Engineers who survey car parks and bridges carry test probes by hand over reinforced concrete decks, point by point, on wet and salted surfaces. They need a self-driving inspection robot that carries three probes over the deck, presses them on it and records the readings by position.

The probes are given:
- a moisture stamp with a 48 mm stem and a 102 mm foot
- an ultrasonic array of 139 × 105 × 77 mm, with four M4 threads at 56 × 74 mm
- a cover-meter head of 84 × 160 × 60 mm, which reads while it is dragged

The first two read at standstill. Four instruments of 136 × 126 × 85 mm and a hand unit ride along. Staff must reach a stop button from either side and be able to push a dead robot away.

| Need | Target or limit |
|---|---|
| Volume | 5 a year |
| Build cost without probes and instruments | EUR 25,000 each, tooling included |
| Length × width × height | 1,150 × 700 × 1,100 mm |
| Mass, ready to work | 125 kg |
| Supply | 24 V, 120 W on average for 6 h |
| Travel | 0.8 m/s; 15% ramps |
| Each probe | up to 2 kg; 150 N drag at its face |
| Clearance under raised probes | 40 mm |
| Floor contact | in dips of 15 mm |
| From raised to pressed | 2.5 s |
| Cover meter | crosses 8 mm ledges; no metal less than 130 mm above its sole |
| Signal lamp | withstands a 100 N push |
| People | stops for anyone in its path, both ways |
| Hands | 25 mm finger gap (ISO 13854) where probe drives close |
| Battery, if it gives off gas | vented to IEC 62485-2 |
| Changing a probe unit | without tools |
| Weather | rain, de-icing salt |

---

**What the deck asks for**

Two probes need a still robot and a firm press; the third needs steady contact on the move. The worst cases are a 15% ramp at 125 kg, and a probe that catches an edge with 150 N at floor level, far below anything that can guide it.

**Two driven wheels and a castor**

Three wheels always stand on an uneven deck. Four fixed wheels with skid steering would have to scrub. At 125 kg, friction of 0.7 and this wheelbase, turning on the spot takes about 48 N·m a side. With a castor the ramp sets the torque: 182 N of slope and about 25 N of rolling drag, times 0.13 m, over two wheels, is 13.5 N·m. I buy 250 W servo motors with 40:1 gearboxes, rated at 24 N·m with 50 N·m peak. At 75 rpm, 260 mm tyres give 1.02 m/s. Spring-applied brakes hold the robot, and levers on the hull's front release them for pushing.

The gearbox must not carry the wheel. A 25 mm stainless shaft runs in two 6005 bearings, 21 mm apart. With 620 N on a wheel, the outer bearing sees 620 × 49.5 / 21 = 1.46 kN, under a quarter of its static rating. A lip seal keeps salt water out.

**Probes behind the castor**

Three probe units of 135 mm need 405 mm side by side, and only 404 mm is free between the wheel wells. So they hang in a row behind the hull. The leading end stays clear for a safety laser scanner, and the cover head is pulled, not pushed. The price is a blind tail.

**Lead batteries, because of the price**

120 W for 6 h is 720 Wh. Two sealed 12 V, 40 Ah lead batteries hold 960 Wh and weigh 27 kg. Lithium would save more than half of that, but the mass limit doesn't need it and the cost aim argues against it. Charging calls for 28 × 0.05 × 12 cells × 8 mA/Ah × 40 Ah / 1000 = 5.4 cm² of vent. Two low vents and two in the battery lid give 8 cm² in and 8 cm² out.

**A hull without tools**

A moulded shell's tool would be paid for by five hulls a year. I laser-cut and bend 3 and 4 mm 5052 sheet, weld it into a tub and powder-coat it. The 5 mm deck squeezes a foam gasket from 3 to 2 mm on the tub's edge. Above it, sawn 30 mm slotted profile carries the instrument cases and the probe units. The drive brackets, the bearing housings and the lifts' blocks and slides are milled or turned from 6061, which suits batches of five to thirty.

**Screw lifts that hold without power**

Air cylinders would need a compressor and a tank for three short strokes. A belt would need a brake. A Tr12 × 3 screw in an acetal nut locks itself: its thread rises 3 in 33 mm, a slope of 0.09, below the friction I expect; that it holds when wet and shaken is to be tested. A 25 W gear motor at 600 rpm gives 30 mm/s over a 78 mm stroke. Its current is limited to 130 N at the nut, which takes about 0.2 of its 0.4 N·m. The slide runs on two carriages on a 15 mm rail. Two sheet shields close off screw and nut, but for an 11.5 mm slot in which the lift's web runs. The top plate lies 25 mm above the raised pins' screw heads; close over the lift motor it would sit 16 mm lower, and leave a finger 9 mm.

**Soft landing on two pins**

Each probe hangs on two hollow 12 mm pins of hardened, chromed 100Cr6, in ball bushes 61 mm apart, with a spring round each pin. The array's springs give 2 × 2.1 N/mm × 10 to 22 mm, which with 16 N of weight makes 58 to 108 N on the floor. The light probes press with 13 to 45 N. A 150 N drag at the cover head's sole, the longest lever, loads a lower bush with 75 × (249 + 61) / 61 = 381 N.

**The cover head: no metal, and a weak link**

Its cradle is sintered from PA12, which needs no tool. It works pressed in 14 of its 28 mm, and the lift follows the floor by two switches. The nylon skid carries two alumina tiles, and its 15° nose rises 9.1 mm over 34 mm. Four polyamide M3 screws hold the cradle and break at about 300 N each. Tipping over the flange's edge, the two far ones give 2 × 300 × 57 / 183 = 187 N at the sole, above the rated 150 N. Soaked polyamide is weaker, so the break load must be measured wet and the screws sized by it.

The cover unit, its uprights, ledges and stay sit 15 mm higher than the others', and its cradle is 15 mm longer for it. Level with them, the unit's metal would come to about 118 mm over the head's sole, on an 8 mm ledge with the castor in a 15 mm dip.

**Hanging the units**

Each unit drops onto two tapered upper pins. The two lower pins stand in slots and only keep it upright. One knurled screw holds it down; its neck is 33 mm long, so that its head turns freely above the back plate. Stays and a nose tie brace the uprights against the drag. The middle uprights' feet are cut at 30° to clear the castor.

**Stop circuit and cables**

Two stop buttons and the scanner feed a safety relay. It drops two contactors in series, which cut wheels and lifts, and the brakes close. Leads pass the batteries in side ducts. Every lead through the deck is plugged there, with a loop that lets the deck rise 150 mm. Probe leads have slack for the stroke.

**Assembly and service**

The welded hull takes drives, castor and electronics first, then the deck and rack. The batteries go in through their lid, before the middle cross rail. Mast and cases follow. Each lift is built on its back plate, and the finished probe units are hung last. To change batteries, both cases and that rail must come off. That is the price of carrying the cases over the batteries.

**Check against the brief**

- Volume: met; no piece needs a mould or die of its own.
- Cost: not costed, which must be done before release. Lead batteries, bent sheet, sawn profile and bought drives serve it.
- Size: met without the tail scanner, 1,012 × 630 × 989 mm; 138 mm of length is left for it.
- Mass: met by estimate, 110 kg.
- Supply: met when new, 960 Wh by the usual 20 h rating and about 820 Wh at 5 A, against 720 Wh. Aged to 80%, about 650 Wh: missed, so the batteries must be larger or be changed sooner; ageing and cold to be tested.
- Travel: speed met, 1.02 m/s. Ramp torque met; wet grip to be tested. Backing onto a 15% ramp leaves the array's tips only about 3 mm, which tyre squash can use up; more stroke, as under Clearance, must restore it.
- Probe mass and drag: 2 kg is within the lift's thrust. The pins see up to 75 × 249 / 153 = 122 MPa, over the cover head's long cradle; the whole chain at 150 N is to be tested.
- Clearance: met on a level floor, 45 mm under the array at its limit switch; with the castor in a 15 mm dip, only about 25 mm is left, and 19 mm in reverse. To the buyer: must the 40 mm hold there too? That takes 21 mm more stroke, faster lifts, units 21 mm taller, to keep the finger gap under their top plates, and hung 21 mm higher on longer probe holders, as the array's holder has no room left under the bottom plate.
- Dips: met; contact is signalled down to 19 mm. The stamp's full 10 mm press ends at 11 mm, the cover head's 14 mm at 9 mm.
- Lowering: met by calculation on a level floor, 66 mm at 30 mm/s, 2.2 s. The full 75 mm between the limit switches, into a dip, takes 2.5 s and leaves no margin; to be tested.
- Cover meter: ledges met forwards, 9 mm; in reverse the tail bevel rises only 3 mm, so the computer raises the head before it reverses. Metal met, 162 mm on a flat floor and 154 mm on an 8 mm ledge, counted from the head's own sole, 4 mm above the skid's; about 133 mm if the castor stands in a 15 mm dip as well, to be measured on the loaded robot.
- Lamp: pushed at the lamp's top, the mast sees 100 N × 545 mm / 250 mm³ = 218 MPa at its thread, which S355 carries. The single M6 screw at its foot gets about 100 × 607 / 12 = 5.1 kN; whether the profile's slot carries that has to be worked out, and the foot is to be tested.
- People: ahead, to be tested. Behind, missed: the scanner doesn't see the probes' end, so reversing and turning are held to 0.3 m/s there. A second safety scanner must watch the tail and its swing; its place and cost have to be worked out.
- Stop buttons and pushing: a button on each side, met; the force to push the robot with its brakes released is to be tested.
- Hands: 25 mm is kept between shelf and bottom plate, and between the raised screw heads and the top plate. Missed over the array, whose holder rises almost to the bottom plate, and under the probes, which have to touch the floor; the thrust limit and backing off on a stall only soften this. The tail scanner must stop the lifts before a hand can reach the probes.
- Battery venting: area met, 8 against 5.4 cm². The standard's distance from battery vents to sparking parts, at least 28.8 × ∛(8 × 40) = 197 mm, is missed: the contactors stand 17 mm from the batteries, the stop buttons' contacts 38 mm. All switching contacts within that distance must be moved, walled off or of a gas-tight type.
- Unit change: met; one thumb screw and hand plugs.
- Weather: to be tested. The ball bushes' plain 100Cr6 rusts in salt water, so stainless ones must replace them.

**Still blind behind**

The model that follows still has its blind tail. The tail scanner, the switching contacts near the batteries and the costing hold up release.

design.py (build123d, millimetres) builds the pieces and their assembly, and ends with product, the parts list, where each made piece names the folder of its shop programs. Its other words: bodies: what moves as one, the first standing still; joins: how the copies of a body hold; joints: a tree, each at 0 in the pose drawn; holds_by: the pair that keeps a setting, or hand, or load; stops: copies that meet at the end of a range; couples: gears, screws, belts and cables; rolls: how it runs on the floor; springs: their two ends; cables: drawn only; order: each copy with the way it comes from, and how far; show: about six seconds of the product at work; along: threaded on before the wire is fixed; yearly: how many are made in a year; spec: the ratings, loads, sizes and flows of such a product; drives: what moves each axis; tools: tool points with their payload. Part 1 of 6:

FILE: design.py
"""A three-wheeled robot that carries three lifting probe modules over concrete decks.

x runs along the drive axle, y along the travel, z up; the origin is on the floor under the middle of the axle.
"""

import functools
import math

from build123d import *


# Standard parts
PITCH = {3: 0.5, 4: 0.7, 5: 0.8, 6: 1, 8: 1.25, 10: 1.5}
TAP_DRILL = {3: 2.5, 4: 3.3, 5: 4.2, 6: 5, 8: 6.8}
CLEAR = {3: 3.4, 4: 4.5, 5: 5.5, 6: 6.6, 8: 9, 10: 11}
CAP_HEAD = {3: 5.5, 4: 7, 5: 8.5, 6: 10, 8: 13}
CAP_BORE = {3: 6, 4: 8, 5: 9.5, 6: 11, 8: 14}
BUTTON_HEAD = {3: 5.7, 4: 7.6, 5: 9.5, 6: 10.5, 8: 14}
SINK = 2.24  # head of a countersunk screw, in diameters
KEY_SIZE = {3: 2, 4: 2.5, 5: 3, 6: 4, 8: 5}
HEXAGON = {3: 5.5, 4: 7, 6: 10, 8: 13, 10: 16, 16: 24}
LEAD_IN, WASHER_T = 0.5, 1.6  # washers of M6 and M8
GLAND_D, GLAND_BORE, GLAND_H, GLAND_NUT = 16, 6.5, 23, 5  # M16 x 1.5, its seal drawn shut on the cable
GLAND_HOLE, BUTTON_HOLE = 16.3, 22.3
OUTLET_STUB, OUTLET_H, INNER_PLUG = 12, 40, 14  # the deck's couplers: thread, plug over the plate, plug under the thread
THUMB_HEAD, THUMB_COLLAR, THUMB_L, THUMB_KNURL = (24, 5), (12, 33), 30, 48  # its head turns above the back plate

# Hull
HULL_HALF, FRONT_Y, CREASE_Y, NOSE_Y, NOSE_HALF = 265, 170, -150, -501, 80
TAPER = math.atan2(HULL_HALF - NOSE_HALF, CREASE_Y - NOSE_Y)
WALL, CORNER_R, WALL_BEND = 3, 15, 4
PAN_Z, SKIRT_Z, BROW_Z, DECK_FOOT = 74, 185, 230, 347
GASKET_T, GASKET_SQUEEZED, DECK_GASKET_W = 3, 2, 8
WALL_TOP = DECK_FOOT - GASKET_SQUEEZED  # the deck stands on the cleats and squeezes its gasket on the walls' edge
PAN_T, PAN_BEND, PAN_FRONT, BULKHEAD_Y, BULKHEAD_HALF = 4, 5, 110, -290, 188
FLOOR_Z = PAN_Z + PAN_T
WELL_X, ARCH_R, GUARD_R, GUARD_FOOT, GUARD_TAIL = 205, 142, 143, 78, 50
WELL_TAB = 40
FACET_FROM, FACET_RUN, FACET_ANGLE = 21, 105, 37  # the wall folds in behind the wheel
FACET_LIP = 5.5  # rises to a weld's gap under the skirt
KEEL_END, SKIRT_FROM = 195, 290  # along the tapered wall
DECK_T, DECK_GROOVE, DECK_GROOVE_DEEP = 5, 8, 1.5
DECK_GROOVES = [(20, 225), (-275, 170), (-325, 145)]  # y, half length
DECK_Z = DECK_FOOT + DECK_T
BAND_T, BAND_H, BAND_DROP = 2, 25, 1  # the deck's run-off passes over the band
BAND_Z = DECK_Z - BAND_DROP - BAND_H / 2
CLEAT_W, CLEAT_T, CLEAT_H, CLEAT_OFFSET, CLEAT_LOW_Z, CLEAT_THREAD = 28, 14, 42, 6, 315, 16
CLEAT_RING, CLEAT_RING_SEAT = (7, 1.5), (10.4, 1.15)  # an O-ring seals each deck screw
SIDE_CLEAT_Y, FRONT_CLEAT_X, NOSE_CLEAT_X = -129, 170, 54  # every deck screw is clear of the cases
DRAINS = [(-100, -265), (100, -265)]
SOCKET_ALONG, SOCKET_Z, SOCKET_OUTLET = (43, 85, 127), (289, 252), 14
STOP_AT = (-94, 292)
KEY_AT, RESET_AT = (100, 300), (190, 280)  # in the left wall's side and taper, clear of the batteries
FEED_ALONG, FEED_Z = (290, 330), 300  # glands of the outer and the middle modules' cables
CASE_OUTLETS, LAMP_OUTLET, AERIAL_OUTLETS = [(14, -432), (-13, -412)], (-76, -455), [(12, -464), (30, -464)]  # sockets in the deck
HATCH_Y, HATCH_WAY, HATCH_RIM, HATCH_T, HATCH_R = 97, (340, 66), 12, 3, 6  # over the fuses and the main switch
LID_WAY, LID_R, LID_SCREW_PITCH = (404, 206), 22, (108, 90)  # the batteries and their bars come out through it
VENT_D, VENT_BORE, VENT_STUB, VENT_NUT, VENT_HOOD, VENT_H = 32, 27, 10, 6, 46, 22  # M32 x 1.5
VENT_HOLE, VENT_WINDOW = VENT_D + 0.3, (10, 8)
LOW_VENT_X, LOW_VENT_Z, HIGH_VENT_Y = 145, 110, (-200, -130)  # 8 cm2 in and 8 cm2 out; charging takes 5.4 by IEC 62485-2
DUCT, DUCT_WALL, DUCT_AT, DUCT_SLOTS = (100, 40, 20), 1, (95, 324), (8, 12, 4)  # the leads pass the batteries in it; slots: count, pitch, width
DUCT_LANES, DUCT_RUN = (7, 13, 19), (32, 156)  # how deep the leads lie behind the wall's face, and where they bend
SWITCH_SHAFT, SWITCH_SHAFT_IN = 8, 10  # the main switch is turned from outside the hatch

# Wheel drives; their z runs outward from the outer face of the well wall
TYRE_D, TYRE_W, TRACK, LUGS = 260, 85, 507, 48
AXLE_Z = TYRE_D / 2
WHEEL_MID = TRACK / 2 - WELL_X
RIM_SEAT, RIM_D, RIM_W, RIM_T, WHEEL_PCD = 100, 120, 55, 2.5, 60
HUB_D, HUB_FLANGE, HUB_FLANGE_T, HUB_L = 36, 80, 9, 48
HUB_Z = WHEEL_MID - RIM_T - HUB_FLANGE_T
BRACKET_T, BRACKET_HALF, BRACKET_LOW, BRACKET_HIGH, BRACKET_SCREW = 10, 56, -48, 58, 46
GEAR_FACE = -WALL - BRACKET_T
SPIGOT_D, HOUSING_FLANGE, HOUSING_FLANGE_T, HOUSING_NOSE, HOUSING_END = 82, 110, 8, 58, 35
HOUSING_PCD, GEAR_PCD, GEAR_D, GEAR_BOSS = 94, 70, 80, 6
GEAR_L, MOTOR_L, BRAKE_L, ENCODER_L = 60, 55, 30, 20
CARRIER_D, CARRIER_T, CARRIER_Z, CARRIER_PLAY = 40, 4, -32, 0.1  # the gearbox holds its output by the planet carrier
RELEASE_D, RELEASE_BOSS, RELEASE_REACH, RELEASE_IN, RELEASE_CAM = 8, 14, 39, 10, 5  # the brakes' hand release
RELEASE_HOLE, LEVER_GAP, LEVER_HUB, LEVER_L, LEVER_T, LEVER_TURN = 16, 8, 18, 45, 12, 90
AXLE_BEARING, SEAL = (25, 47, 12), (25, 40, 7)  # 6005-2RS and DIN 3760
INNER_BEARING_Z, OUTER_BEARING_Z = GEAR_FACE + GEAR_BOSS, 14
SEAL_SHOULDER = 37  # bore of the land that keeps the seal 2 mm off the bearing
SPACER = (41, 46.9, OUTER_BEARING_Z - INNER_BEARING_Z - AXLE_BEARING[2])  # between the outer rings
STUB_D, TAIL_D, COLLAR_D, TAIL_FROM, TAIL_TO = 20, 15, 30, -43, -8
TAIL_GAP = 1  # the shaft's shoulder stands clear of the gearbox's output, so that the two bearings alone locate it
STUB_END = HUB_Z + HUB_L - 1
HUB_KEY, TAIL_KEY = (6, 32, 3.5, 2.8), (5, 25, 3, 2.3)  # DIN 6885: width, length, depth in shaft, depth in hub
HUB_KEY_Z, TAIL_KEY_Z, END_THREAD, END_WASHER = 60, -26, 18, (8.4, 23, 4)

# Castor
CASTOR_Y, CASTOR_D, CASTOR_W, CASTOR_H, TRAIL, CASTOR_TURN = -435, 160, 40, 195, 55, -10
CASTOR_PLATE, CASTOR_HOLES = (140, 110, 4), (105, 80)
FORK_GAP, FORK_T, RACE_D, RACE_H = 59, 4, 92, 14

# Batteries and electronics
BATTERY, BATTERY_Y, BATTERY_PLAY = (197, 165, 170), -144, 4  # the blocks are sold to +-2
BATTERY_X, PACKING = BATTERY[0] / 2, (6, 100, 3)  # foam strips fill the play
TRAY_T, TRAY_BEND, TRAY_LIP, TRAY_L, TRAY_NOTCH = 2, 2, 25, 206, (88, 36)
TRAY_HALF = BATTERY[0] + BATTERY_PLAY / 2 + TRAY_T
PILLAR_FLATS, PILLAR_L, PILLAR_THREAD = 12, 169, 20
STRIP_L, STRIP_T, STRIP_SQUEEZED = 150, 6, 4  # foam under the battery bars takes up the batteries' height
BATTERY_PILLAR_L = BATTERY[2] + STRIP_SQUEEZED
BAR_X, BAR_SPAN, BAR_W, BAR_T = 80, BATTERY[1] + PILLAR_FLATS + BATTERY_PLAY, 25, 5
BAR_Z = FLOOR_Z + TRAY_T + BATTERY_PILLAR_L
BATTERY_PILLARS = [(x, BATTERY_Y + y) for x in (-BAR_X, BAR_X) for y in (-BAR_SPAN / 2, BAR_SPAN / 2)]
PANEL_PILLARS = [(x, y) for x in (-183, 183) for y in (-48, 85)]
PANEL_MOUNT, ARRAY_MOUNT = (20, 15, 6, 18), (15, 15, 4, 10)  # diameter, height, thread, stud
PANEL_HALF, PANEL_REAR, PANEL_FRONT, PANEL_T = 195, -60, 150, 4
PANEL_Z = FLOOR_Z + PILLAR_L + PANEL_MOUNT[1]
PANEL_TOP = PANEL_Z + PANEL_T
PANEL_WAYS = [(-80, 28), (80, 28)]
PANEL_WAY_D, PANEL_NOTCH, EAR, EAR_T = 32, (BAR_W + 6, 40), 12, 2
NOSE_PANEL_Y, NOSE_PANEL_GAP, NOSE_PANEL_Z = (-480, -250), 6, CASTOR_H + PAN_T + PANEL_MOUNT[1]
NOSE_MOUNTS = [(side * x, y) for side in (-1, 1) for x, y in ((137, -352), (88, -432))]
NOSE_PANEL_TOP = NOSE_PANEL_Z + PANEL_T
UNITS = {  # length, width and height; terminals on each side, and their pitch; places (x, y, z, turn)
    "Main switch": ((74, 48, 38), (2, 40), [(12, 100, PANEL_TOP, 90)]),
    "Fuse block": ((130, 70, 39), (7, 17), [(-96, 100, PANEL_TOP, 0)]),
    "Contactor": ((80, 40, 56), (3, 28), [(-25, -4, PANEL_TOP, 90), (25, -4, PANEL_TOP, 90)]),
    "Servo amplifier": ((86, 66, 30), (4, 21), [(-140, -4, PANEL_TOP, 90), (140, -4, PANEL_TOP, 90)]),
    "Computer": ((150, 76, 42), (5, 26), [(-78, -291, NOSE_PANEL_TOP, 0)]),
    "Safety relay": ((124, 46, 85), (7, 16), [(88, -276, NOSE_PANEL_TOP, 0)]),
    "Network switch": ((100, 40, 87), (5, 18), [(78, -322, NOSE_PANEL_TOP, 0)]),
    "Instrument converter": ((90, 53, 55), (2, 50), [(0, -445, NOSE_PANEL_TOP, 0)]),
}
PORT, PORT_LEDGE, PORT_DROP = (12, 9, 2), 13, 10  # a terminal or an RJ45 jack, and the ledge that it is on
POWER_BOARD, POWER_HOLES, POWER_AT = (96, 110), (86, 100), (112, 101)
POWER_PLUGS = {"supply": (-28, -46), "left lift": (-8, -46), "middle lift": (9, -46), "right lift": (26, -46), "lamp": (38, -12),
               "converter": (-28, 46), "computer": (-12, 46), "safety": (4, 46), "control": (24, 46)}
LIFT_BOARD, LIFT_BOARD_HOLES, LIFT_BOARD_AT = (78, 64), (68, 54), [(x, -378) for x in (-80, 0, 80)]
LIFT_PLUGS = {"feed": (-13, 26), "module": (14, 26)}
TERMINAL_X, TERMINAL_Y, TERMINAL_H = 70, -55, 6
BOARD_T, STANDOFF_L, STANDOFF_D = 1.6, 8, 4.2
SCANNER, SCANNER_HOOD, SCANNER_HOLES, SCANNER_Y = (102, 106, 92), (88, 60), (73, 50), 232
HOOD_T, HOOD_W, HOOD_Z, HOOD_RISE, HOOD_REACH, HOOD_SCREWS = 4, 110, 240, 62, 105, (80, 282)  # scanner bracket
SCANNER_GLAND_X, SCANNER_GLAND_Z = 15, 200

# Rack of slotted profile: side, slot, lip, room's width, room's depth, slot's depth, floor's width, core hole
PROFILE_30 = (30, 8.2, 2.1, 16.5, 4.8, 9, 8.1, 6.8)
PROFILE_20 = (20, 6.2, 1.6, 11, 3.4, 6, 5.8, 4.2)
PROFILE_EDGE, RAIL = 1.2, PROFILE_30[0]
RACK_Z, RACK_TOP = DECK_Z + RAIL / 2, DECK_Z + RAIL
SIDE_RAIL_X, RAIL_END, BEAM_Y, BEAM_HALF = 255, 185, -491, 312.5
RAIL_START = BEAM_Y + RAIL / 2
CROSS_Y, CROSS_HALF, CORE_THREAD = (-380, -65, 160), SIDE_RAIL_X - RAIL / 2, 22
RAIL_RELIEF = (LID_WAY[0] + 2 * HATCH_RIM + 4, GASKET_SQUEEZED + HATCH_T + 0.5)  # the middle cross rail bridges the battery lid
HANDLE_Y, HANDLE_SPAN, HANDLE_H, HANDLE_W, HANDLE_FOOT = 5, 200, 54, 22, 10
RAIL_TIE_Y, COUPLER_Y = -354, -455
END_CAP_T, END_CAP_PEG = 2, 7  # the peg is pressed into the profile's core hole

# Cases
CASE_X, CASE_Y, CASE_W, CASE_L, CASE_R, CASE_WALL = 135, -202, 200, 500, 26, 3
CASE_SEAM, CASE_BAND, CASE_BAND_T, CASE_H, CASE_DRAFT = 123, 25, 2, 179, 6
BAND_FLUTES, BAND_FLUTE, LID_FACET = 4, (1.2, 0.4), (15, 50)  # flutes: width, depth; the lid's corners: how far in, and their slope
RIB_PITCH, RIB_L, RIB_W, RIB_H, STUD_X, STUD_D, STUD_H = 96, 58, 160, 6, 40, 16, 5
HINGE_Y, CASE_SCREW_X, PLUG_STUB, PLUG_LEAD = 136, 60, 8, (26, 17)
CASE_SEAL_T, CASE_SEAL_SQUEEZED = 2, 1.6
INSTRUMENT, INSTRUMENT_Y, FOAM_T, FOAM_GRIP = (136, 126, 85), (-92, 52), 25, 3
TEAL_AT, TEAL_W, TEAL_L = (-110, -448), 176, 176
PAD_W, PAD_L, PAD_T = 120, 50, 12

# Mast
POST_X, POST_D, POST_L, ARM_T, ARM_W = -36, 24, 46, 8, 32
MAST_D, MAST_WALL, MAST_FOOT, MAST_L, MAST_THREADS = 16, 4, 419, 298, (28, 38)
ARM_Z = RACK_TOP + POST_L
LAMP_SOCKET, LAMP_D, LAMP_BASE, LAMP_TIER, LAMP_CAP = 14, 40, 120, 38, 50
AERIAL_Z, AERIAL_X, AERIAL_BAR, AERIAL_BAR_W, AERIAL_BAR_T, AERIAL_BOSS, AERIAL_HOLE, AERIAL_L = 681, 67, 156, 13, 8, 26, 6.5, 200
LAMP_COLLAR = (16.5, 20, 16)  # bore, outside, height; the lamp jams it down on the aerial bar
LAMP_Z = AERIAL_Z + AERIAL_BAR_T + LAMP_COLLAR[2]
TIE_Z, TIE_W = (456, 549), 14

# Probe modules; x from the module's middle, y from its outer face, z from the floor with the lift at the bottom
MODULE_X, ROW_Y = (-245, -34, 245), -705
MODULE_RISE = (0, 0, 15)  # the cover module hangs higher, to keep its metal away from the head; its own heights count from there
MODULE_W, MODULE_D, MODULE_Z, MODULE_H = 129, 145, 159, 249  # a finger's gap is left under the top plate
MODULE_TOP = MODULE_Z + MODULE_H
FACE_T, END_T, POST, POST_THREAD = 6, 10, PROFILE_20[0], 14
BACK_Y = MODULE_D - FACE_T
MODULE_POST_X, MODULE_POST_Y = (MODULE_W - POST) / 2, (FACE_T + POST / 2, BACK_Y - POST / 2)
MODULE_POSTS = [(x, y) for x in (-MODULE_POST_X, MODULE_POST_X) for y in MODULE_POST_Y]
MODULE_POST_L = MODULE_H - 2 * END_T
FACE_SCREWS = [(x, z) for x in (-MODULE_POST_X, MODULE_POST_X) for z in (187, 350)]
CHEEK_T, CHEEK_H, WINDOW_W, WINDOW_RISE, WINDOW_R, CHEEK_SCREW_Z = 3, 79, 85, 28, 26, (335, 392)
MOUTH_W, MOUTH_L, MOUTH_Y, MOUTH_R = 102, 72, 64, 6
TOP_WINDOW, TOP_WINDOW_R = (64, 60), 22
GUARD_W, GUARD_L, GUARD_T, GUARD_SCREW_Y, GUARD_HOLES = 123, 125, 8, 55.5, (3, 24, 4, 6)  # holes in its sides: count, pitch, diameter, depth
LEDGE_L, RACK_LEDGE_L, LEDGE_D, LEDGE_H, LEDGE_R, HANGER_H = 94, 135, 22, 14, 4, 18
LEDGE_Z, LEDGE_SCREW_X, LEDGE_BORE, PIN_X, PIN_D, PIN_L = (MODULE_Z, 353), 30, 7.5, 40, 6, 32
PIN_PRESS, PIN_SHANK, PIN_TAPER, PIN_TAPER_L, HANGER_HOLE, HANGER_SINK = 0.03, 5.8, 15, 7, PIN_D, 1
LOWER_SLOT, LOWER_CLEAR = (8.5, 6.4), 4  # the upper pins catch first and carry the module; the lower ones only keep it upright
HANGER_Z = (LEDGE_Z[0] + LEDGE_H + LOWER_CLEAR, LEDGE_Z[1] + LEDGE_H)
HANG_GAP, UPRIGHT_X, RACK_LEDGE_BORE, UPRIGHT_WASHER = 24, 52.5, 8, (6.4, 17, 3)
UPRIGHT_Y = ROW_Y + MODULE_D + HANG_GAP + RAIL / 2
UPRIGHTS_X = [x + offset for x in MODULE_X for offset in (-UPRIGHT_X, UPRIGHT_X)]
FOOT_MITRE = 30  # the middle uprights' feet clear the castor by 11 mm
STAY_W, STAY_T, STAY_BEND, STAY_KNEES, STAY_SCREW_Y, STAY_END = 26, 5, 5, (-526, -425), -403, 10  # from the outer modules' lower ledges to the side rails
NOSE_TIE_Z, NOSE_TIE_H, NOSE_TIE_X, CLINCH_HOLE = 225, 30, 20, 8.75  # joins the middle uprights to the nose
NOSE_TIE_T = NOSE_Y - UPRIGHT_Y - RAIL / 2

# Lifts
FLOATS, LIFTED = (28, 12, 28), (27, 33, 48)  # each probe's sprung travel; how far each lift stands above its bottom, in whole turns of its screw
PRESSED, FLOAT_TRIP = (10, 10, 14), 24  # the float at work, and where the cover head's float switch trips
PROBE_Y, SCREW_AT, SCREW_D, LEAD = 66, (-24, 120), 12, 3  # Tr12 x 3
THREAD_DEEP, THREAD_ROOT, THREAD_ANGLE = 1.75, 1.05, 30
GUIDE_X, GUIDE_Z, GUIDE_L, GUIDE_PITCH, GUIDE_HOLES, GUIDE_H = 22, 265, 180, 40, 5, 16  # 15 mm miniature profile rail with two carriages
CARRIAGE_Z, CARRIAGE_L, CARRIAGE_HOLES, CARRIAGE_BORE = (203, 253), (26.7, 42.1), (25, 20), 3.5  # length of the steel, and over the seals
SLIDE_Y = BACK_Y - GUIDE_H
SLIDE_W, SLIDE_T, SLIDE_Z, SLIDE_H = 36, 8, 180, 112
ARM_SCREW_X, EDGE_THREAD = 6, 10
NUT_ARM_T, NUT_D, NUT_L, NUT_FLANGE, NUT_FLANGE_T, NUT_PCD, NUT_SINK, NUT_POCKET = 8, 20, 14, 34, 4, 27, 2, (36, 4)
NUT_ARM_Z = SLIDE_Z - NUT_ARM_T
NUT_Z = NUT_ARM_Z - NUT_FLANGE_T
FINGER_GAP = 25  # ISO 13854; it stays between the shelf and the bottom plate
SHELF_Z, SHELF_T, SHELF_HALF, SHELF_FRONT, SHELF_REAR, SHELF_HOLE = MODULE_Z + END_T + FINGER_GAP, 10, 52, 30, 95, 51  # all three lifts are alike
SHELF_H, TOWER_X, TOWER_Y, TARGET_X, SHELF_R = 92, 26, (46, 82), -43, 10.5
HEEL_T, HEEL_H, HEEL_WEB, HEEL_SCREWS, HEEL_DOWELS, DOWEL = 9, 49, 7, [(20, 17), (20, 41)], [(9, 9), (9, 33)], (4, 16)
BLOCK_Z, BLOCK_H, BLOCK_W, BLOCK_FRONT, BLOCK_FLOOR, BLOCK_SCREW_X, BLOCK_BORE = 261, 17, 40, 102, 2, 15.5, 1.5
SCREW_BEARING = (8, 22, 7)  # 608-2RS
MOUNT_D, MOUNT_H, MOUNT_BORE, MOUNT_SPIGOT, LIFT_PCD, MOUNT_WINDOW = 36, 22, 19.5, 1, 28, 5
MOUNT_Z = BLOCK_Z + BLOCK_H
LIFT_MOTOR_Z = MOUNT_Z + MOUNT_H
LIFT_MOTOR_D, LIFT_MOTOR_L, MOTOR_BOSS, MOTOR_THREAD = 36, (24, 48, 10), 22, 9
SPINDLE_D, SPINDLE_FLAT, MOTOR_SHAFT_L = 6, 2.5, 10
SCREW_FOOT, SCREW_THREAD, SCREW_HEAD = 159.5, (167, 256.5), 289.5
COUPLING_Z, COUPLING_D, COUPLING_L, SET_SCREW_Z = 281.5, 16, 16, (286, 293.5)
FOOT_BUSH, BUSH_T = (8, 10, 15, 5.5), 1  # bore, seat, flange, length; the flange's thickness
BALL_BUSH, BUSH_SUNK, SPRING_SEAT = (12, 21, 30), 1, (13, 24, 2.5)  # LM12UU; washer ISO 7089 M12
GUIDE_PIN_X, PIN_BODY, PIN_COLLAR, PIN_COLLAR_H, SPRING_L = 39, 14.5, 20, 3, 37
HOLDER_Z, HOLDER_HALF = SHELF_Z - SPRING_SEAT[2] - SPRING_L - PIN_COLLAR_H, GUIDE_PIN_X + PIN_COLLAR / 2
PIN_TOP = SHELF_Z + SHELF_H - HOLDER_Z
STOP_PLATE_W, STOP_PLATE_REACH, STOP_PLATE_BAR, STOP_PLATE_T = 20, 30, 10, 3
LIGHT_SPRING, ARRAY_SPRING = (1, 17, 4, 39), (1.7, 19.2, 6.5, 47)  # wire, outside, coils, free length; with its weight a light probe presses with 13 to 45 N, the array with 58 to 108 N
SENSOR, LIMIT_AHEAD = (20, 12, 12), 1.5  # the limit switches are slid along the post until they trip that far ahead of the buffers
CONTACT, CONTACT_X, CONTACT_HOLES, CONTACT_THREAD, SENSOR_GAP = (28, 16, 10), 44, 10, 7, 1.5
FLAG_FLATS, FLAG_L, FLAG_THREAD = 7, 80, 10  # a hexagon spacer hangs from the cover head's stop plate, in front of the float switch
BUFFER_D, BUFFER_H, LOW_BUFFER, HIGH_BUFFER = 8, 3, (22, 110), (-8.5, 120)
STROKE = BLOCK_Z - BUFFER_H - SLIDE_Z
SHIELD_T, SHIELD_X, SHIELD_Y, SHIELD_Z, SHIELD_SCREW_Z = 2, (-46, 31), 101, (170, 270), (195, 245)  # two shields shut in the screw and the nut arm, but for a slot of 11.5
FEED_AT = (-2, FEED_Z)
COUPLER, COUPLER_X_ON_SLIDE, COUPLER_DROP = (22, 14, 20), 29, 11

# Probes
STAMP_D, STAMP_FOOT, STAMP_L, STAMP_Z, STAMP_CLAMP_T = 48, 102, 226, -23, 10
ARRAY, ARRAY_Z, TIP_H, TIP_PITCH, ARRAY_STUDS = (139, 105, 77), -22, 9, 20, (56, 74)
STEM, STEM_WALL, STEM_FOOT, STEM_FOOT_T, STEM_HEAD, STEM_HEAD_T, STEM_HOLE = 30, 2, (72, 90), 4, (2 * HOLDER_HALF, 40), 8, 18
STEM_Z = ARRAY_Z + ARRAY[2] + ARRAY_MOUNT[1]
STEM_L, STEM_SCREW_Z = HOLDER_Z - STEM_HEAD_T - STEM_Z - STEM_FOOT_T, 20
HEAD, HEAD_Y, HEAD_Z, HEAD_STEP, HEAD_BROW, HEAD_NECK = (84, 160, 60), 70, -21 - MODULE_RISE[2], 38, 41, 68
CRADLE_SCREW_Y, CRADLE_SCREW_Z, CRADLE_PLAY = (55, 115), HEAD_Z + 49, 0.5
CRADLE_TOP, CRADLE_HEAD_T, CRADLE_PAD, CRADLE_FLANGE_T, CRADLE_WAY = (HEAD[0] + 2, 62), 8, (68, 5), 6, (42, 34)
BREAKAWAY_HOLES = (52, 52)  # four polyamide screws break at about 190 N on the sole, before bushes or rail are marked
SKID_T, SKID_NOSE, SKID_ANGLE, SKID_LIP, SKID_BEVEL = 4, 34, 15, 3, (6, 3)  # its nose climbs ledges of up to 9 mm
SKID_SCREW_Y, SKID_THREAD, TILE, TILE_X, TILE_PLAY = (20, 120), 8, (20, 100, 2), 22, 0.6

UP = (Align.CENTER, Align.CENTER, Align.MIN)
DOWN = (Align.CENTER, Align.CENTER, Align.MAX)
PX, NX, PY, NY, PZ, NZ = (1, 0, 0), (-1, 0, 0), (0, 1, 0), (0, -1, 0), (0, 0, 1), (0, 0, -1)


def at(x, y, z, axis=PZ, along=None):
    """A place whose z is the axis, and whose x is along."""
    return Plane((x, y, z), along or (PY if axis[0] else PX), axis).location


def ring(pcd, first=45):
    """Four points on a bolt circle."""
    return [(pcd / 2 * math.cos(math.radians(first + 90 * k)), pcd / 2 * math.sin(math.radians(first + 90 * k))) for k in range(4)]


def corners(size, x=0, y=0):
    """Four points on a rectangle."""
    return [(x + i * size[0] / 2, y + j * size[1] / 2) for i in (-1, 1) for j in (-1, 1)]


def blind_hole(d, depth):
    Cylinder(d / 2, depth, align=DOWN, mode=Mode.SUBTRACT)


def pilot_depth(d, depth):
    return depth + 3 * PITCH[d]


def tapped_hole(d, depth):
    blind_hole(d, depth)
    blind_hole(TAP_DRILL[d], pilot_depth(d, depth))


def lead_in(d):
    Cone(d / 2, d / 2 + LEAD_IN, LEAD_IN, align=DOWN, mode=Mode.SUBTRACT)


def sunk_hole(d):
    CounterSinkHole(CLEAR[d] / 2, SINK * d / 2, counter_sink_angle=90)


def half_section(points):
    """Radius and height of a turned piece, as a sketch to revolve."""
    with BuildSketch(Plane.XZ) as section:
        Polygon(*points, align=None)
    return section.sketch


def bent_section(plane, points, thickness, radius):
    """Sheet that lies left of a line through the points, with its bends."""
    points = [Vector(p) for p in points]
    ways = [(b - a).normalized() for a, b in zip(points, points[1:])]
    lefts = [Vector(-w.Y, w.X) for w in ways]
    other = [p + (a + b) * (thickness / (1 + a.dot(b))) for p, a, b in zip(points, lefts[:1] + lefts, lefts + lefts[-1:])]
    with BuildSketch(plane) as section:
        Polygon(*points, *other[::-1], align=None)
        for p, q, a, b in zip(points[1:], other[1:], ways, ways[1:]):
            outer, inner = (p, q) if a.cross(b).Z > 0 else (q, p)
            fillet(section.vertices().sort_by_distance(outer)[0], radius + thickness)
            fillet(section.vertices().sort_by_distance(inner)[0], radius)
    return section.sketch


# Standard parts

# Steel screws without a locking nut, the lead screws' nuts and the mast's threads are set with medium thread-locking compound, which also seals them.
SCREWS = {  # standard, thread, length
    "Bracket screw": ("ISO7380", 6, 12), "Housing screw": ("ISO4762", 6, 20), "Gearbox screw": ("ISO4762", 5, 30),
    "Axle end screw": ("ISO4762", 8, 20), "Wheel bolt": ("ISO4017", 8, 16), "Castor bolt": ("ISO4017", 10, 25),
    "Pillar screw": ("ISO7380", 6, 16), "Battery bar screw": ("ISO7380", 6, 16), "Unit screw": ("ISO4762", 4, 6),
    "Power board screw": ("ISO4762", 3, 6), "Scanner bracket screw": ("ISO7380", 6, 16), "Scanner screw": ("ISO4762", 5, 10),
    "Cleat screw": ("ISO7380", 6, 16), "Band screw": ("ISO7380", 6, 16), "Deck screw": ("ISO4762", 6, 40),
    "Rack screw": ("ISO4762", 8, 40), "Upright screw": ("ISO7380", 6, 40), "Rack ledge screw": ("ISO4762", 6, 20),
    "Handle screw": ("ISO4762", 6, 16), "Coupler screw": ("ISO4762", 6, 10), "Case screw": ("ISO7380", 6, 12),
    "Mast post screw": ("ISO4762", 6, 60), "Hatch screw": ("ISO7380", 4, 10), "Battery lid screw": ("ISO7380", 4, 10),
    "Stay foot screw": ("ISO7380", 6, 16), "Stay head screw": ("ISO4762", 6, 35), "Tie screw": ("ISO10642", 6, 12), "Nose screw": ("ISO7380", 6, 16),
    "Post screw": ("ISO10642", 5, 20), "Face screw": ("ISO10642", 4, 10), "Cheek screw": ("ISO7380", 4, 8),
    "Ledge screw": ("ISO4762", 5, 20), "Hanger screw": ("ISO4762", 5, 20), "Guard screw": ("ISO10642", 4, 16),
    "Guide screw": ("ISO4762", 3, 10), "Carriage screw": ("ISO4762", 3, 8), "Block screw": ("ISO10642", 4, 14),
    "Lift motor screw": ("ISO4762", 3, 45), "Set screw": ("ISO4026", 4, 5), "Nut screw": ("ISO7380", 3, 10),
    "Arm screw": ("ISO10642", 4, 16), "Shelf screw": ("ISO7380", 6, 16), "Pin screw": ("ISO4762", 6, 150),
    "Limit switch screw": ("ISO7380", 4, 16), "Contact switch screw": ("ISO7380", 3, 16), "Lead coupler screw": ("ISO7380", 4, 20),
    "Shield screw": ("ISO7380", 4, 6), "Lift board screw": ("ISO4762", 3, 6), "Stamp clamp screw": ("ISO4762", 4, 25),
    "Cradle screw": ("ISO7380", 5, 25), "Breakaway screw": ("ISO4762", 3, 25), "Skid screw": ("ISO10642", 4, 10),
    "Flag screw": ("ISO7380", 4, 10), "Stem screw": ("ISO7380", 4, 6),
}


@functools.cache
def make_screw(name):
    standard, d, length = SCREWS[name]
    top = {"ISO4762": d, "ISO7380": 0.55 * d}.get(standard, 0)
    with BuildPart() as screw:
        Cylinder(d / 2, length, align=DOWN)
        chamfer(screw.edges().group_by(Axis.Z)[0], 0.1 * d)
        if standard == "ISO4762":
            Cylinder(CAP_HEAD[d] / 2, top, align=UP)
        elif standard == "ISO7380":
            r = BUTTON_HEAD[d] / 2
            with BuildSketch(Plane.XZ):
                with BuildLine():
                    Polyline((0.45 * r, top), (0, top), (0, 0), (r, 0), (r, 0.15 * top))
                    RadiusArc((r, 0.15 * top), (0.45 * r, top), -1.2 * r)
                make_face()
            revolve(axis=Axis.Z)
        elif standard == "ISO10642":
            Cone(d / 2, SINK * d / 2, (SINK - 1) * d / 2, align=DOWN)
        if standard == "ISO4017":
            with BuildSketch():
                RegularPolygon(HEXAGON[d] / 2, 6, major_radius=False)
            extrude(amount=0.65 * d)
        else:
            with BuildSketch(Plane.XY.offset(top)):
                RegularPolygon(KEY_SIZE[d] * {"ISO4762": 0.62, "ISO4026": 0.4}.get(standard, 0.5), 6, major_radius=False)
            extrude(amount=-0.4 * d, mode=Mode.SUBTRACT)
    return screw.part


def make_nut(d, height, flats=None, collar=0):
    flats = flats or HEXAGON[d]
    with BuildPart() as nut:
        with BuildSketch():
            RegularPolygon(flats / 2, 6, major_radius=False)
        extrude(amount=height)
        if collar:
            Cylinder(0.46 * flats, height + collar, align=UP)
        Hole(d / 2)
    return nut.part


def make_sleeve(bore, outside, height):
    with BuildPart() as sleeve:
        Cylinder(outside / 2, height, align=UP)
        Hole(bore / 2)
    return sleeve.part


def make_hammer_nut(d, length, width, thick, bevel, neck, spring=0):
    """A spring leaf on the slot's floor keeps it where it is put in an upright slot."""
    with BuildPart() as nut:
        Box(width, length, thick, align=DOWN)
        chamfer(nut.edges().filter_by(Axis.X).group_by(Axis.Z)[0], bevel)
        Box(width, width, neck, align=UP)
        if spring:
            root, toe = width / 2, width / 2 + 2
            with BuildSketch(Plane.XZ):
                Polygon((root - 0.5, -thick), (toe - 0.5, -thick - spring), (toe, -thick - spring), (root, -thick), align=None)
                mirror(about=Plane.YZ)
            extrude(amount=d / 3, both=True)
        Hole(d / 2)
    return nut.part


def make_sprung_nut(profile, d, length, width, thick, bevel, neck):
    return make_hammer_nut(d, length, width, thick, bevel, neck, profile[5] - profile[2] - thick)


def make_beam_nut():
    """A long slot nut, slid in from the profile's end."""
    with BuildPart() as nut:
        Box(24, 14, 5, align=DOWN)
        chamfer(nut.edges().filter_by(Axis.X).group_by(Axis.Z)[0], 2)
        Box(24, 7.8, 1.6, align=UP)
        Hole(3)
    return nut.part


def make_thumb_screw():
    with BuildPart() as screw:
        with Locations((0, 0, THUMB_COLLAR[1])):
            Cylinder(THUMB_HEAD[0] / 2, THUMB_HEAD[1], align=UP)
        chamfer(screw.edges().filter_by(GeomType.CIRCLE), 0.6)
        with Locations((0, 0, THUMB_COLLAR[1])), PolarLocations(THUMB_HEAD[0] / 2, THUMB_KNURL):
            Box(0.6, 0.6, THUMB_HEAD[1], rotation=(0, 0, 45), align=UP, mode=Mode.SUBTRACT)
        Cylinder(THUMB_COLLAR[0] / 2, THUMB_COLLAR[1], align=UP)
        Cylinder(3, THUMB_L, align=DOWN)
    return screw.part


def make_o_ring(size):
    bore, cord = size
    with BuildPart() as o_ring:
        Torus((bore + cord) / 2, cord / 2)
    return o_ring.part


def make_vent():
    """Air passes under the hood's skirt, and through six windows in the neck."""
    r, bore, hood, top = VENT_D / 2, VENT_BORE / 2, VENT_HOOD / 2, VENT_H
    with BuildPart() as vent:
        revolve(half_section([(bore, -VENT_STUB), (r, -VENT_STUB), (r, 0), (r + 3, 0), (r + 3, 3), (r, 3), (r, top - 2), (hood - 3, top - 2), (hood - 1.5, top - 4), (hood - 1.5, 8),
                              (hood, 8), (hood, top - 3), (hood - 2.5, top), (0, top), (0, top - 2), (bore, top - 2)]), Axis.Z)
        with Locations((0, 0, top - 3)), PolarLocations(bore, 6):
            Box(6, *VENT_WINDOW, align=DOWN, mode=Mode.SUBTRACT)
    return vent.part


def make_duct():
    """A slotted cable duct with its cover on."""
    length, width, depth = DUCT
    count, pitch, slot = DUCT_SLOTS
    with BuildPart() as duct:
        Box(length, width, depth, align=DOWN)
        with Locations((0, 0, -DUCT_WALL)):
            Box(length, width - 2 * DUCT_WALL, depth - 2 * DUCT_WALL, align=DOWN, mode=Mode.SUBTRACT)
        with Locations((0, 0, -depth / 2)), GridLocations(pitch, 0, count, 1):
            Box(slot, width, depth / 2, mode=Mode.SUBTRACT)
    return duct.part


def make_dowel():
    with BuildPart() as dowel:
        Cylinder(DOWEL[0] / 2, DOWEL[1], align=UP)
        chamfer(dowel.edges().filter_by(GeomType.CIRCLE), 0.4)
    return dowel.part


def make_key(size):
    with BuildPart() as key:
        with BuildSketch():
            SlotOverall(size[1], size[0])
        extrude(amount=size[0])
    return key.part


def make_bearing_ring(size, inner):
    bore, outside, width = size
    split = bore + 0.32 * (outside - bore)
    return make_sleeve(bore, split, width) if inner else make_sleeve(split + 0.2, outside, width)


def make_shaft_seal():
    r, outside, w = SEAL[0] / 2, SEAL[1] / 2, SEAL[2]
    with BuildPart() as seal:
        revolve(half_section([(r + 1.5, 0), (outside - 0.5, 0), (outside, 0.7), (outside, w), (outside - 2, w), (outside - 2, 2), (r + 2.2, 2), (r + 2.5, w - 0.4), (r + 1.5, w - 0.4), (r, 5), (r + 1.4, 2)]), Axis.Z)
    return seal.part


def make_bush(size):
    bore, seat, flange, length = size
    with BuildPart() as bush:
        Cylinder(flange / 2, BUSH_T, align=UP)
        Cylinder(seat / 2, length - BUSH_T, align=DOWN)
        Hole(bore / 2)
    return bush.part


def make_ball_bush():
    """Its sleeve is made up to 0.02 under size."""
    bore, outside, length = BALL_BUSH
    with BuildPart() as bush:
        Cylinder(outside / 2 - 0.01, length, align=DOWN)
        chamfer(bush.edges().filter_by(GeomType.CIRCLE), LEAD_IN)
        Hole(bore / 2)
    return bush.part


def make_rubber_mount(size):
    d, height, thread, stud = size
    with BuildPart() as mount:
        revolve(half_section([(0, 0), (d / 2, 0), (d / 2, 2), (d / 2 - 1, height / 2), (d / 2, height - 2), (d / 2, height), (0, height)]), Axis.Z)
        with Locations((0, 0, height / 2)):
            Cylinder(thread / 2, height + 2 * stud)
    return mount.part


def make_buffer():
    with BuildPart() as buffer:
        Cone(0.42 * BUFFER_D, BUFFER_D / 2, BUFFER_H, align=DOWN)
    return buffer.part


def make_clinch_nut():
    with BuildPart() as nut:
        Cylinder(5.5, 4, align=UP)
        Cylinder(4.35, 0.9, align=DOWN)
        Hole(3)
    return nut.part


def make_gland():
    with BuildPart() as gland:
        with BuildSketch():
            RegularPolygon(9.5, 6, major_radius=False)
        extrude(amount=5.5)
        with BuildSketch(Plane.XY.offset(6.5)):
            RegularPolygon(9.5, 6, major_radius=False)
        extrude(amount=8)
        revolve(half_section([(0, -9), (GLAND_D / 2, -9), (GLAND_D / 2, 14), (9.1, 14), (9.1, 17), (8.2, 21), (6.2, GLAND_H), (0, GLAND_H)]), Axis.Z)
        Hole(GLAND_BORE / 2)
    return gland.part


def make_grommet(hole_d, plate):
    bore, hole, lip = hole_d / 2 - 4, hole_d / 2, hole_d / 2 + 4
    with BuildPart() as grommet:
        revolve(half_section([(bore, 2), (lip, 2), (lip, 0), (hole, 0), (hole, -plate), (hole + 1.2, -plate), (hole - 1, -plate - 3), (bore, -plate - 3)]), Axis.Z)
    return grommet.part


def make_socket(cap_d, cap_h):
    """An M16 panel socket under its screw cap; its leads leave sideways behind the nut."""
    with BuildPart() as socket:
        Cylinder(cap_d / 2 + 1, 3, align=UP)
        Cylinder(cap_d / 2 - 1, cap_h, align=UP)
        fillet(socket.edges().group_by(Axis.Z)[-1], 1.5)
        with Locations((0, 0, 5)), PolarLocations(cap_d / 2 - 0.6, 12):
            Cylinder(1, cap_h, align=UP, mode=Mode.SUBTRACT)
        with Locations((0, 0, cap_h)):
            blind_hole(8, 1.5)
        Cylinder(GLAND_D / 2, 18, align=DOWN)
    return socket.part


def make_deck_plug():
    """An M16 panel coupler with the straight plug of a case's cable, and the plug of its leads below."""
    with BuildPart() as plug:
        Cylinder(GLAND_D / 2, OUTLET_STUB, align=DOWN)
        Cylinder(GLAND_D / 2 - 1.5, OUTLET_STUB + INNER_PLUG, align=DOWN)
        Cylinder(13, 8, align=UP)
        Cylinder(10, OUTLET_H, align=UP)
        chamfer(plug.edges().group_by(Axis.Z)[-1], 2.5)
    return plug.part


def make_aerial_socket():
    """An SMA bulkhead coupler with a plug at each end."""
    with BuildPart() as socket:
        Cylinder(3, OUTLET_STUB, align=DOWN)
        Cylinder(2.4, OUTLET_STUB + INNER_PLUG, align=DOWN)
        with BuildSketch():
            RegularPolygon(4, 6, major_radius=False)
        extrude(amount=10)
        Cylinder(2.75, OUTLET_H / 2, align=UP)
    return socket.part


def make_switch_body():
    """Collar and M22 neck of a 22 mm panel switch."""
    with BuildPart() as body:
        Cylinder(14.75, 11, align=UP)
        fillet(body.edges().group_by(Axis.Z)[-1], 1.2)
        Cylinder(11, 12, align=DOWN)
        with Locations((0, 0, 11)):
            blind_hole(18.3, 6)
    return body.part


def make_switch_contacts():
    with BuildPart() as contacts:
        with Locations((0, 0, -WALL)):  # ring nut
            Cylinder(14.5, 13 - WALL, align=DOWN)
            blind_hole(22, 13 - WALL)
        with Locations((0, 0, -13)):
            Box(29.5, 29.5, 6, align=DOWN)
            with GridLocations(0, 10, 1, 2):
                Box(38, 9.7, 34, align=DOWN)
        with Locations((0, 0, -47)), GridLocations(28, 10, 2, 2):
            Cylinder(3.2, 1.5, align=UP, mode=Mode.SUBTRACT)
    return contacts.part


def make_stop_head():
    with BuildPart() as head:
        with Locations((0, 0, 20)):
            Cylinder(15, 19, align=UP)
        fillet(head.edges().group_by(Axis.Z)[-1], 8)
        with Locations((0, 0, 5)):
            Cylinder(9, 16, align=UP)
    return head.part


def make_reset_cap():
    with BuildPart() as cap:
        with Locations((0, 0, 5)):
            Cylinder(9.1, 6.5, align=UP)
        fillet(cap.edges().group_by(Axis.Z)[-1], 1)
    return cap.part


def make_key_barrel():
    with BuildPart() as barrel:
        with Locations((0, 0, 5)):
            Cylinder(9.1, 8, align=UP)
        with BuildSketch(Plane.YZ):
            with Locations((0, 28)):
                Circle(11)
                Circle(2.5, mode=Mode.SUBTRACT)
            with Locations((0, 16)):
                Rectangle(8, 8)
        extrude(amount=1.2, both=True)
    return barrel.part


# Hull

TAPER_WAY = Vector(-math.sin(TAPER), -math.cos(TAPER), 0)
TAPER_OUT = Vector(math.cos(TAPER), -math.sin(TAPER), 0)
TAPER_FACE = Plane((HULL_HALF, CREASE_Y, 0), TAPER_WAY, -TAPER_OUT)  # outside of the right tapered wall; its z points in
GUARD_FLAT = GUARD_R * math.tan(math.pi / 8)
GUARD_BROW = GUARD_R + GUARD_FLAT + AXLE_Z - BROW_Z


def on_taper(side, along, z):
    """A place on the outside of a tapered wall, its z pointing out and its y up."""
    p = TAPER_FACE.from_local_coords((along, z, 0))
    out = Vector(side * TAPER_OUT.X, TAPER_OUT.Y, 0)
    return Plane((side * p.X, p.Y, z), Vector(PZ).cross(out), out).location


def on_side(side, y, z):
    return at(side * HULL_HALF, y, z, (side, 0, 0), (0, side, 0))


def taper_half(y, inset):
    """Half the hull's width at y, measured to a face that lies inset from the outside."""
    return HULL_HALF + (y - CREASE_Y) * math.tan(TAPER) - inset / math.cos(TAPER)


CLEAT_INSET = WALL + CLEAT_T / 2
# Each cleat's place on the outside of the wall; the deck screw is on its +x side, the wall screws on its -x side
CLEATS = [place * Rot(0, 0, 0 if side > 0 else 180) for side in (1, -1) for place in (
    at(side * FRONT_CLEAT_X, FRONT_Y, 0, PY, NX), on_side(side, SIDE_CLEAT_Y, 0) * Rot(0, 0, 180), at(side * NOSE_CLEAT_X, NOSE_Y, 0, NY))]


def cleat_spot(cleat, across, z, inset=0):
    p = (cleat * Pos(across, 0, -inset)).position
    return Plane((p.X, p.Y, z), Plane(cleat).x_dir, Plane(cleat).z_dir).location


CLEAT_SCREWS = [cleat_spot(c, -CLEAT_OFFSET, CLEAT_LOW_Z) for c in CLEATS]
BAND_SCREWS = [cleat_spot(c, -CLEAT_OFFSET, BAND_Z) for c in CLEATS]
DECK_SCREWS = [tuple(cleat_spot(c, CLEAT_OFFSET, 0, CLEAT_INSET).position)[:2] for c in CLEATS]
SOCKETS = [on_taper(1, along, z) for z in SOCKET_Z for along in SOCKET_ALONG]
STOP_BUTTONS = [on_side(side, *STOP_AT) for side in (1, -1)]
KEY_SWITCH, RESET_BUTTON = on_side(-1, *KEY_AT), on_taper(-1, *RESET_AT)
FEED_GLANDS = [on_taper(-1, FEED_ALONG[0], FEED_Z), on_taper(-1, FEED_ALONG[1], FEED_Z), on_taper(1, FEED_ALONG[0], FEED_Z)]
SCANNER_GLANDS = [at(x, PAN_FRONT, SCANNER_GLAND_Z, PY) for x in (-SCANNER_GLAND_X, SCANNER_GLAND_X)]
NOSE_SCREWS = [at(MODULE_X[1] + x, NOSE_Y, NOSE_TIE_Z, NY) for x in (-NOSE_TIE_X, NOSE_TIE_X)]
HATCH = tuple(side + 2 * HATCH_RIM for side in HATCH_WAY)
HATCH_SCREWS = [(k * (HATCH[0] - 3 * HATCH_RIM) / 3, side * (HATCH_WAY[1] + HATCH_RIM) / 2) for k in (-1.5, -0.5, 0.5, 1.5) for side in (-1, 1)]
SWITCH_AT = (*UNITS["Main switch"][2][0][:2], DECK_Z + GASKET_SQUEEZED + HATCH_T)
LID_SCREWS = [(k * LID_SCREW_PITCH[0], side * (LID_WAY[1] + HATCH_RIM) / 2) for k in (-1.5, -0.5, 0.5, 1.5) for side in (-1, 1)] + corners((LID_WAY[0] + HATCH_RIM, LID_SCREW_PITCH[1]))
LOW_VENTS = [at(x, PAN_FRONT, LOW_VENT_Z, PY) for x in (-LOW_VENT_X, LOW_VENT_X)]
RELEASE_X = WELL_X + GEAR_FACE - GEAR_L - MOTOR_L - BRAKE_L / 2
RELEASES = [at(x, PAN_FRONT, AXLE_Z, PY) for x in (RELEASE_X, -RELEASE_X)]
CLEAT_TOPS = [Plane(cleat_spot(c, 0, DECK_FOOT, CLEAT_INSET).position, Plane(c).x_dir, PZ).location for c in CLEATS]


def wall_holes(places, d):
    with Locations(*places):
        Hole(d / 2, WALL + BAND_T + 1)


def hull_plan(inset, z=0):
    half = [(HULL_HALF - inset, FRONT_Y - inset), (HULL_HALF - inset, CREASE_Y + inset * math.tan(TAPER / 2)), (taper_half(NOSE_Y + inset, inset), NOSE_Y + inset)]
    with BuildSketch(Plane.XY.offset(z)) as plan:
        Polygon(*[(-x, y) for x, y in half], *half[::-1], align=None)
        fillet(plan.vertices(), CORNER_R - inset)
    return plan.sketch


@functools.cache
def side_shell():
    """The right wall: side, taper and half the nose, with the facet that folds in behind the wheel."""
    crease = TAPER_FACE.location * Location((FACET_FROM, SKIRT_Z, 0), (0, 0, -45))
    facet = crease * Location((0, 0, CORNER_R), (-FACET_ANGLE, 0, 0)) * Pos(0, 0, -CORNER_R)
    long = FACET_RUN * math.sqrt(2)
    ahead, up = [Plane(facet).to_local_coords(facet.position + Vector(way)) for way in (PY, PZ)]
    ends = [Vector(x, 0) + Vector(ahead.X, ahead.Y) * (-GUARD_R - WALL - (facet * Pos(x, 0, 0)).position.Y) for x in (long, 0)]
    with BuildPart() as wall:
        extrude(hull_plan(0, SKIRT_Z), WALL_TOP - SKIRT_Z)
        extrude(hull_plan(WALL, SKIRT_Z), WALL_TOP - SKIRT_Z, mode=Mode.SUBTRACT)
        split(bisect_by=Plane.YZ)
        with Locations((0, FRONT_Y, WALL_TOP)):  # the front wall goes here
            Box(2 * WELL_X, 4 * WALL, WALL_TOP, align=DOWN, mode=Mode.SUBTRACT)
        with BuildSketch(Plane.YZ):  # wheel arch and brow
            with Locations((0, AXLE_Z)):
                Circle(ARCH_R)
            Rectangle(2 * FRONT_Y, BROW_Z, align=Align.MIN)
        extrude(amount=2 * HULL_HALF, mode=Mode.SUBTRACT)
        with BuildSketch(TAPER_FACE):
            Polygon((FACET_FROM, SKIRT_Z), (FACET_FROM + SKIRT_Z - PAN_Z, PAN_Z), (KEEL_END, PAN_Z), (SKIRT_FROM, SKIRT_Z), align=None)
        extrude(amount=WALL)
        with BuildSketch(Plane(crease * Plane.YZ.location)):
            with Locations((0, CORNER_R)):
                Circle(CORNER_R)
                Circle(CORNER_R - WALL, mode=Mode.SUBTRACT)
                Polygon((0, 0), (-2 * CORNER_R * math.tan(math.radians(FACET_ANGLE)), -2 * CORNER_R), (0, -2 * CORNER_R), align=None, mode=Mode.INTERSECT)
        extrude(amount=long)
        with BuildSketch(Plane(facet)):
            Polygon((0, 0), (up.X * FACET_LIP, -up.X * FACET_LIP), ends[1] + Vector(up.X, up.Y) * FACET_LIP, ends[0], (long, 0), align=None)
        extrude(amount=WALL)
    return wall.part


def make_right_wall():
    with BuildPart() as wall:
        add(side_shell())
        wall_holes(CLEAT_SCREWS[1:3] + BAND_SCREWS[1:3], CLEAR[6])
        wall_holes([*SOCKETS, FEED_GLANDS[2]], GLAND_HOLE)
        wall_holes(STOP_BUTTONS[:1], BUTTON_HOLE)
    return wall.part


def make_left_wall():
    with BuildPart() as wall:
        add(side_shell().mirror(Plane.YZ))
        wall_holes(CLEAT_SCREWS[4:] + BAND_SCREWS[4:], CLEAR[6])
        wall_holes(FEED_GLANDS[:2], GLAND_HOLE)
        wall_holes([STOP_BUTTONS[1], KEY_SWITCH, RESET_BUTTON], BUTTON_HOLE)
        wall_holes(NOSE_SCREWS, CLINCH_HOLE)
    return wall.part

def make_front_wall():
    with BuildPart() as wall:
        extrude(bent_section(Plane.YZ, [(PAN_FRONT, BROW_Z), (FRONT_Y, BROW_Z), (FRONT_Y, WALL_TOP)], WALL, WALL_BEND), WELL_X, both=True)
        wall_holes(CLEAT_SCREWS[::3] + BAND_SCREWS[::3], CLEAR[6])
        wall_holes([at(x * HOOD_SCREWS[0] / 2, FRONT_Y, HOOD_SCREWS[1], PY) for x in (-1, 1)], CLEAR[6])
    return wall.part


def make_floor_pan():
    """Front, floor, bulkhead and the castor's shelf."""
    bend, half, nose = PAN_BEND + PAN_T, WELL_X - WALL, NOSE_Y + WALL
    knee = CREASE_Y + (half - taper_half(CREASE_Y, WALL)) / math.tan(TAPER)
    fore, aft = BULKHEAD_Y + bend + 1, BULKHEAD_Y - PAN_BEND - 1
    right = [(half, PAN_FRONT + 1), (half, knee), (taper_half(fore, WALL), fore), (BULKHEAD_HALF, fore), (BULKHEAD_HALF, aft), (taper_half(aft, WALL), aft), (taper_half(nose, WALL), nose)]
    with BuildPart() as pan:
        extrude(bent_section(Plane.YZ, [(nose, CASTOR_H), (BULKHEAD_Y, CASTOR_H), (BULKHEAD_Y, PAN_Z), (PAN_FRONT, PAN_Z), (PAN_FRONT, BROW_Z + WALL)], PAN_T, PAN_BEND), half, both=True)
        with BuildSketch() as plan:
            Polygon(*[(-x, y) for x, y in right], *right[::-1], align=None)
            fillet(plan.vertices().group_by(Axis.Y)[0], CORNER_R - WALL)
        extrude(amount=WALL_TOP, mode=Mode.INTERSECT)
        with Locations(*[(side * (taper_half(aft, WALL) + bend), aft, CASTOR_H - bend) for side in (-1, 1)]):  # relief at the upper bend
            Box(2 * bend, 2 * bend, 2 * bend, align=(Align.CENTER, Align.MIN, Align.MIN), mode=Mode.SUBTRACT)
        with Locations(*corners(CASTOR_HOLES, 0, CASTOR_Y)):
            Hole(CLEAR[10] / 2)
        with Locations(*BATTERY_PILLARS, *PANEL_PILLARS, *NOSE_MOUNTS, *DRAINS):
            Hole(CLEAR[6] / 2)
        wall_holes(SCANNER_GLANDS, GLAND_HOLE)
        wall_holes(LOW_VENTS, VENT_HOLE)
        wall_holes(RELEASES, RELEASE_HOLE)
    return pan.part


BRACKET_SCREWS = [(x, BRACKET_SCREW) for x in (-BRACKET_SCREW, BRACKET_SCREW)]


def make_well_wall():
    """Its tab lies on the front wall's flange."""
    rear, top, flat, brow = -GUARD_R - WALL, GUARD_R + WALL, (GUARD_R + WALL) * math.tan(math.pi / 8), BROW_Z + WALL - AXLE_Z
    with BuildPart() as wall:
        with BuildSketch():
            Polygon((rear, PAN_Z - AXLE_Z), (PAN_FRONT, PAN_Z - AXLE_Z), (PAN_FRONT, brow), (PAN_FRONT + WELL_TAB, brow), (PAN_FRONT + WELL_TAB, brow + 10),
                    (flat + 2, top), (-flat, top), (rear, flat), align=None)
            Circle(SPIGOT_D / 2 + 0.5, mode=Mode.SUBTRACT)
            with Locations(*ring(HOUSING_PCD), *BRACKET_SCREWS):
                Circle(CLEAR[6] / 2, mode=Mode.SUBTRACT)
        extrude(amount=WALL)
    return wall.part


def make_right_mudguard():
    width, front = HULL_HALF - WALL - WELL_X, FRONT_Y - WALL
    line = [(-GUARD_R, GUARD_FOOT), (-GUARD_R, AXLE_Z + GUARD_FLAT), (-GUARD_FLAT, AXLE_Z + GUARD_R), (GUARD_FLAT, AXLE_Z + GUARD_R), (GUARD_BROW, BROW_Z), (front, BROW_Z)]
    with BuildPart() as guard:
        extrude(bent_section(Plane.YZ, line, WALL, WALL_BEND), width)
        fillet(guard.edges().filter_by(Axis.Z).group_by(Axis.Y)[-1].sort_by(Axis.X)[-1], CORNER_R - WALL)
        with BuildSketch(Plane.XZ):  # its tail narrows with the facet
            Polygon((width, SKIRT_Z), (width - GUARD_TAIL, GUARD_FOOT), (width, GUARD_FOOT), align=None)
        extrude(amount=2 * GUARD_R, mode=Mode.SUBTRACT)
    return guard.part


def make_left_mudguard():
    with BuildPart() as guard:
        add(make_right_mudguard())
        mirror(about=Plane.YZ, mode=Mode.REPLACE)
    return guard.part
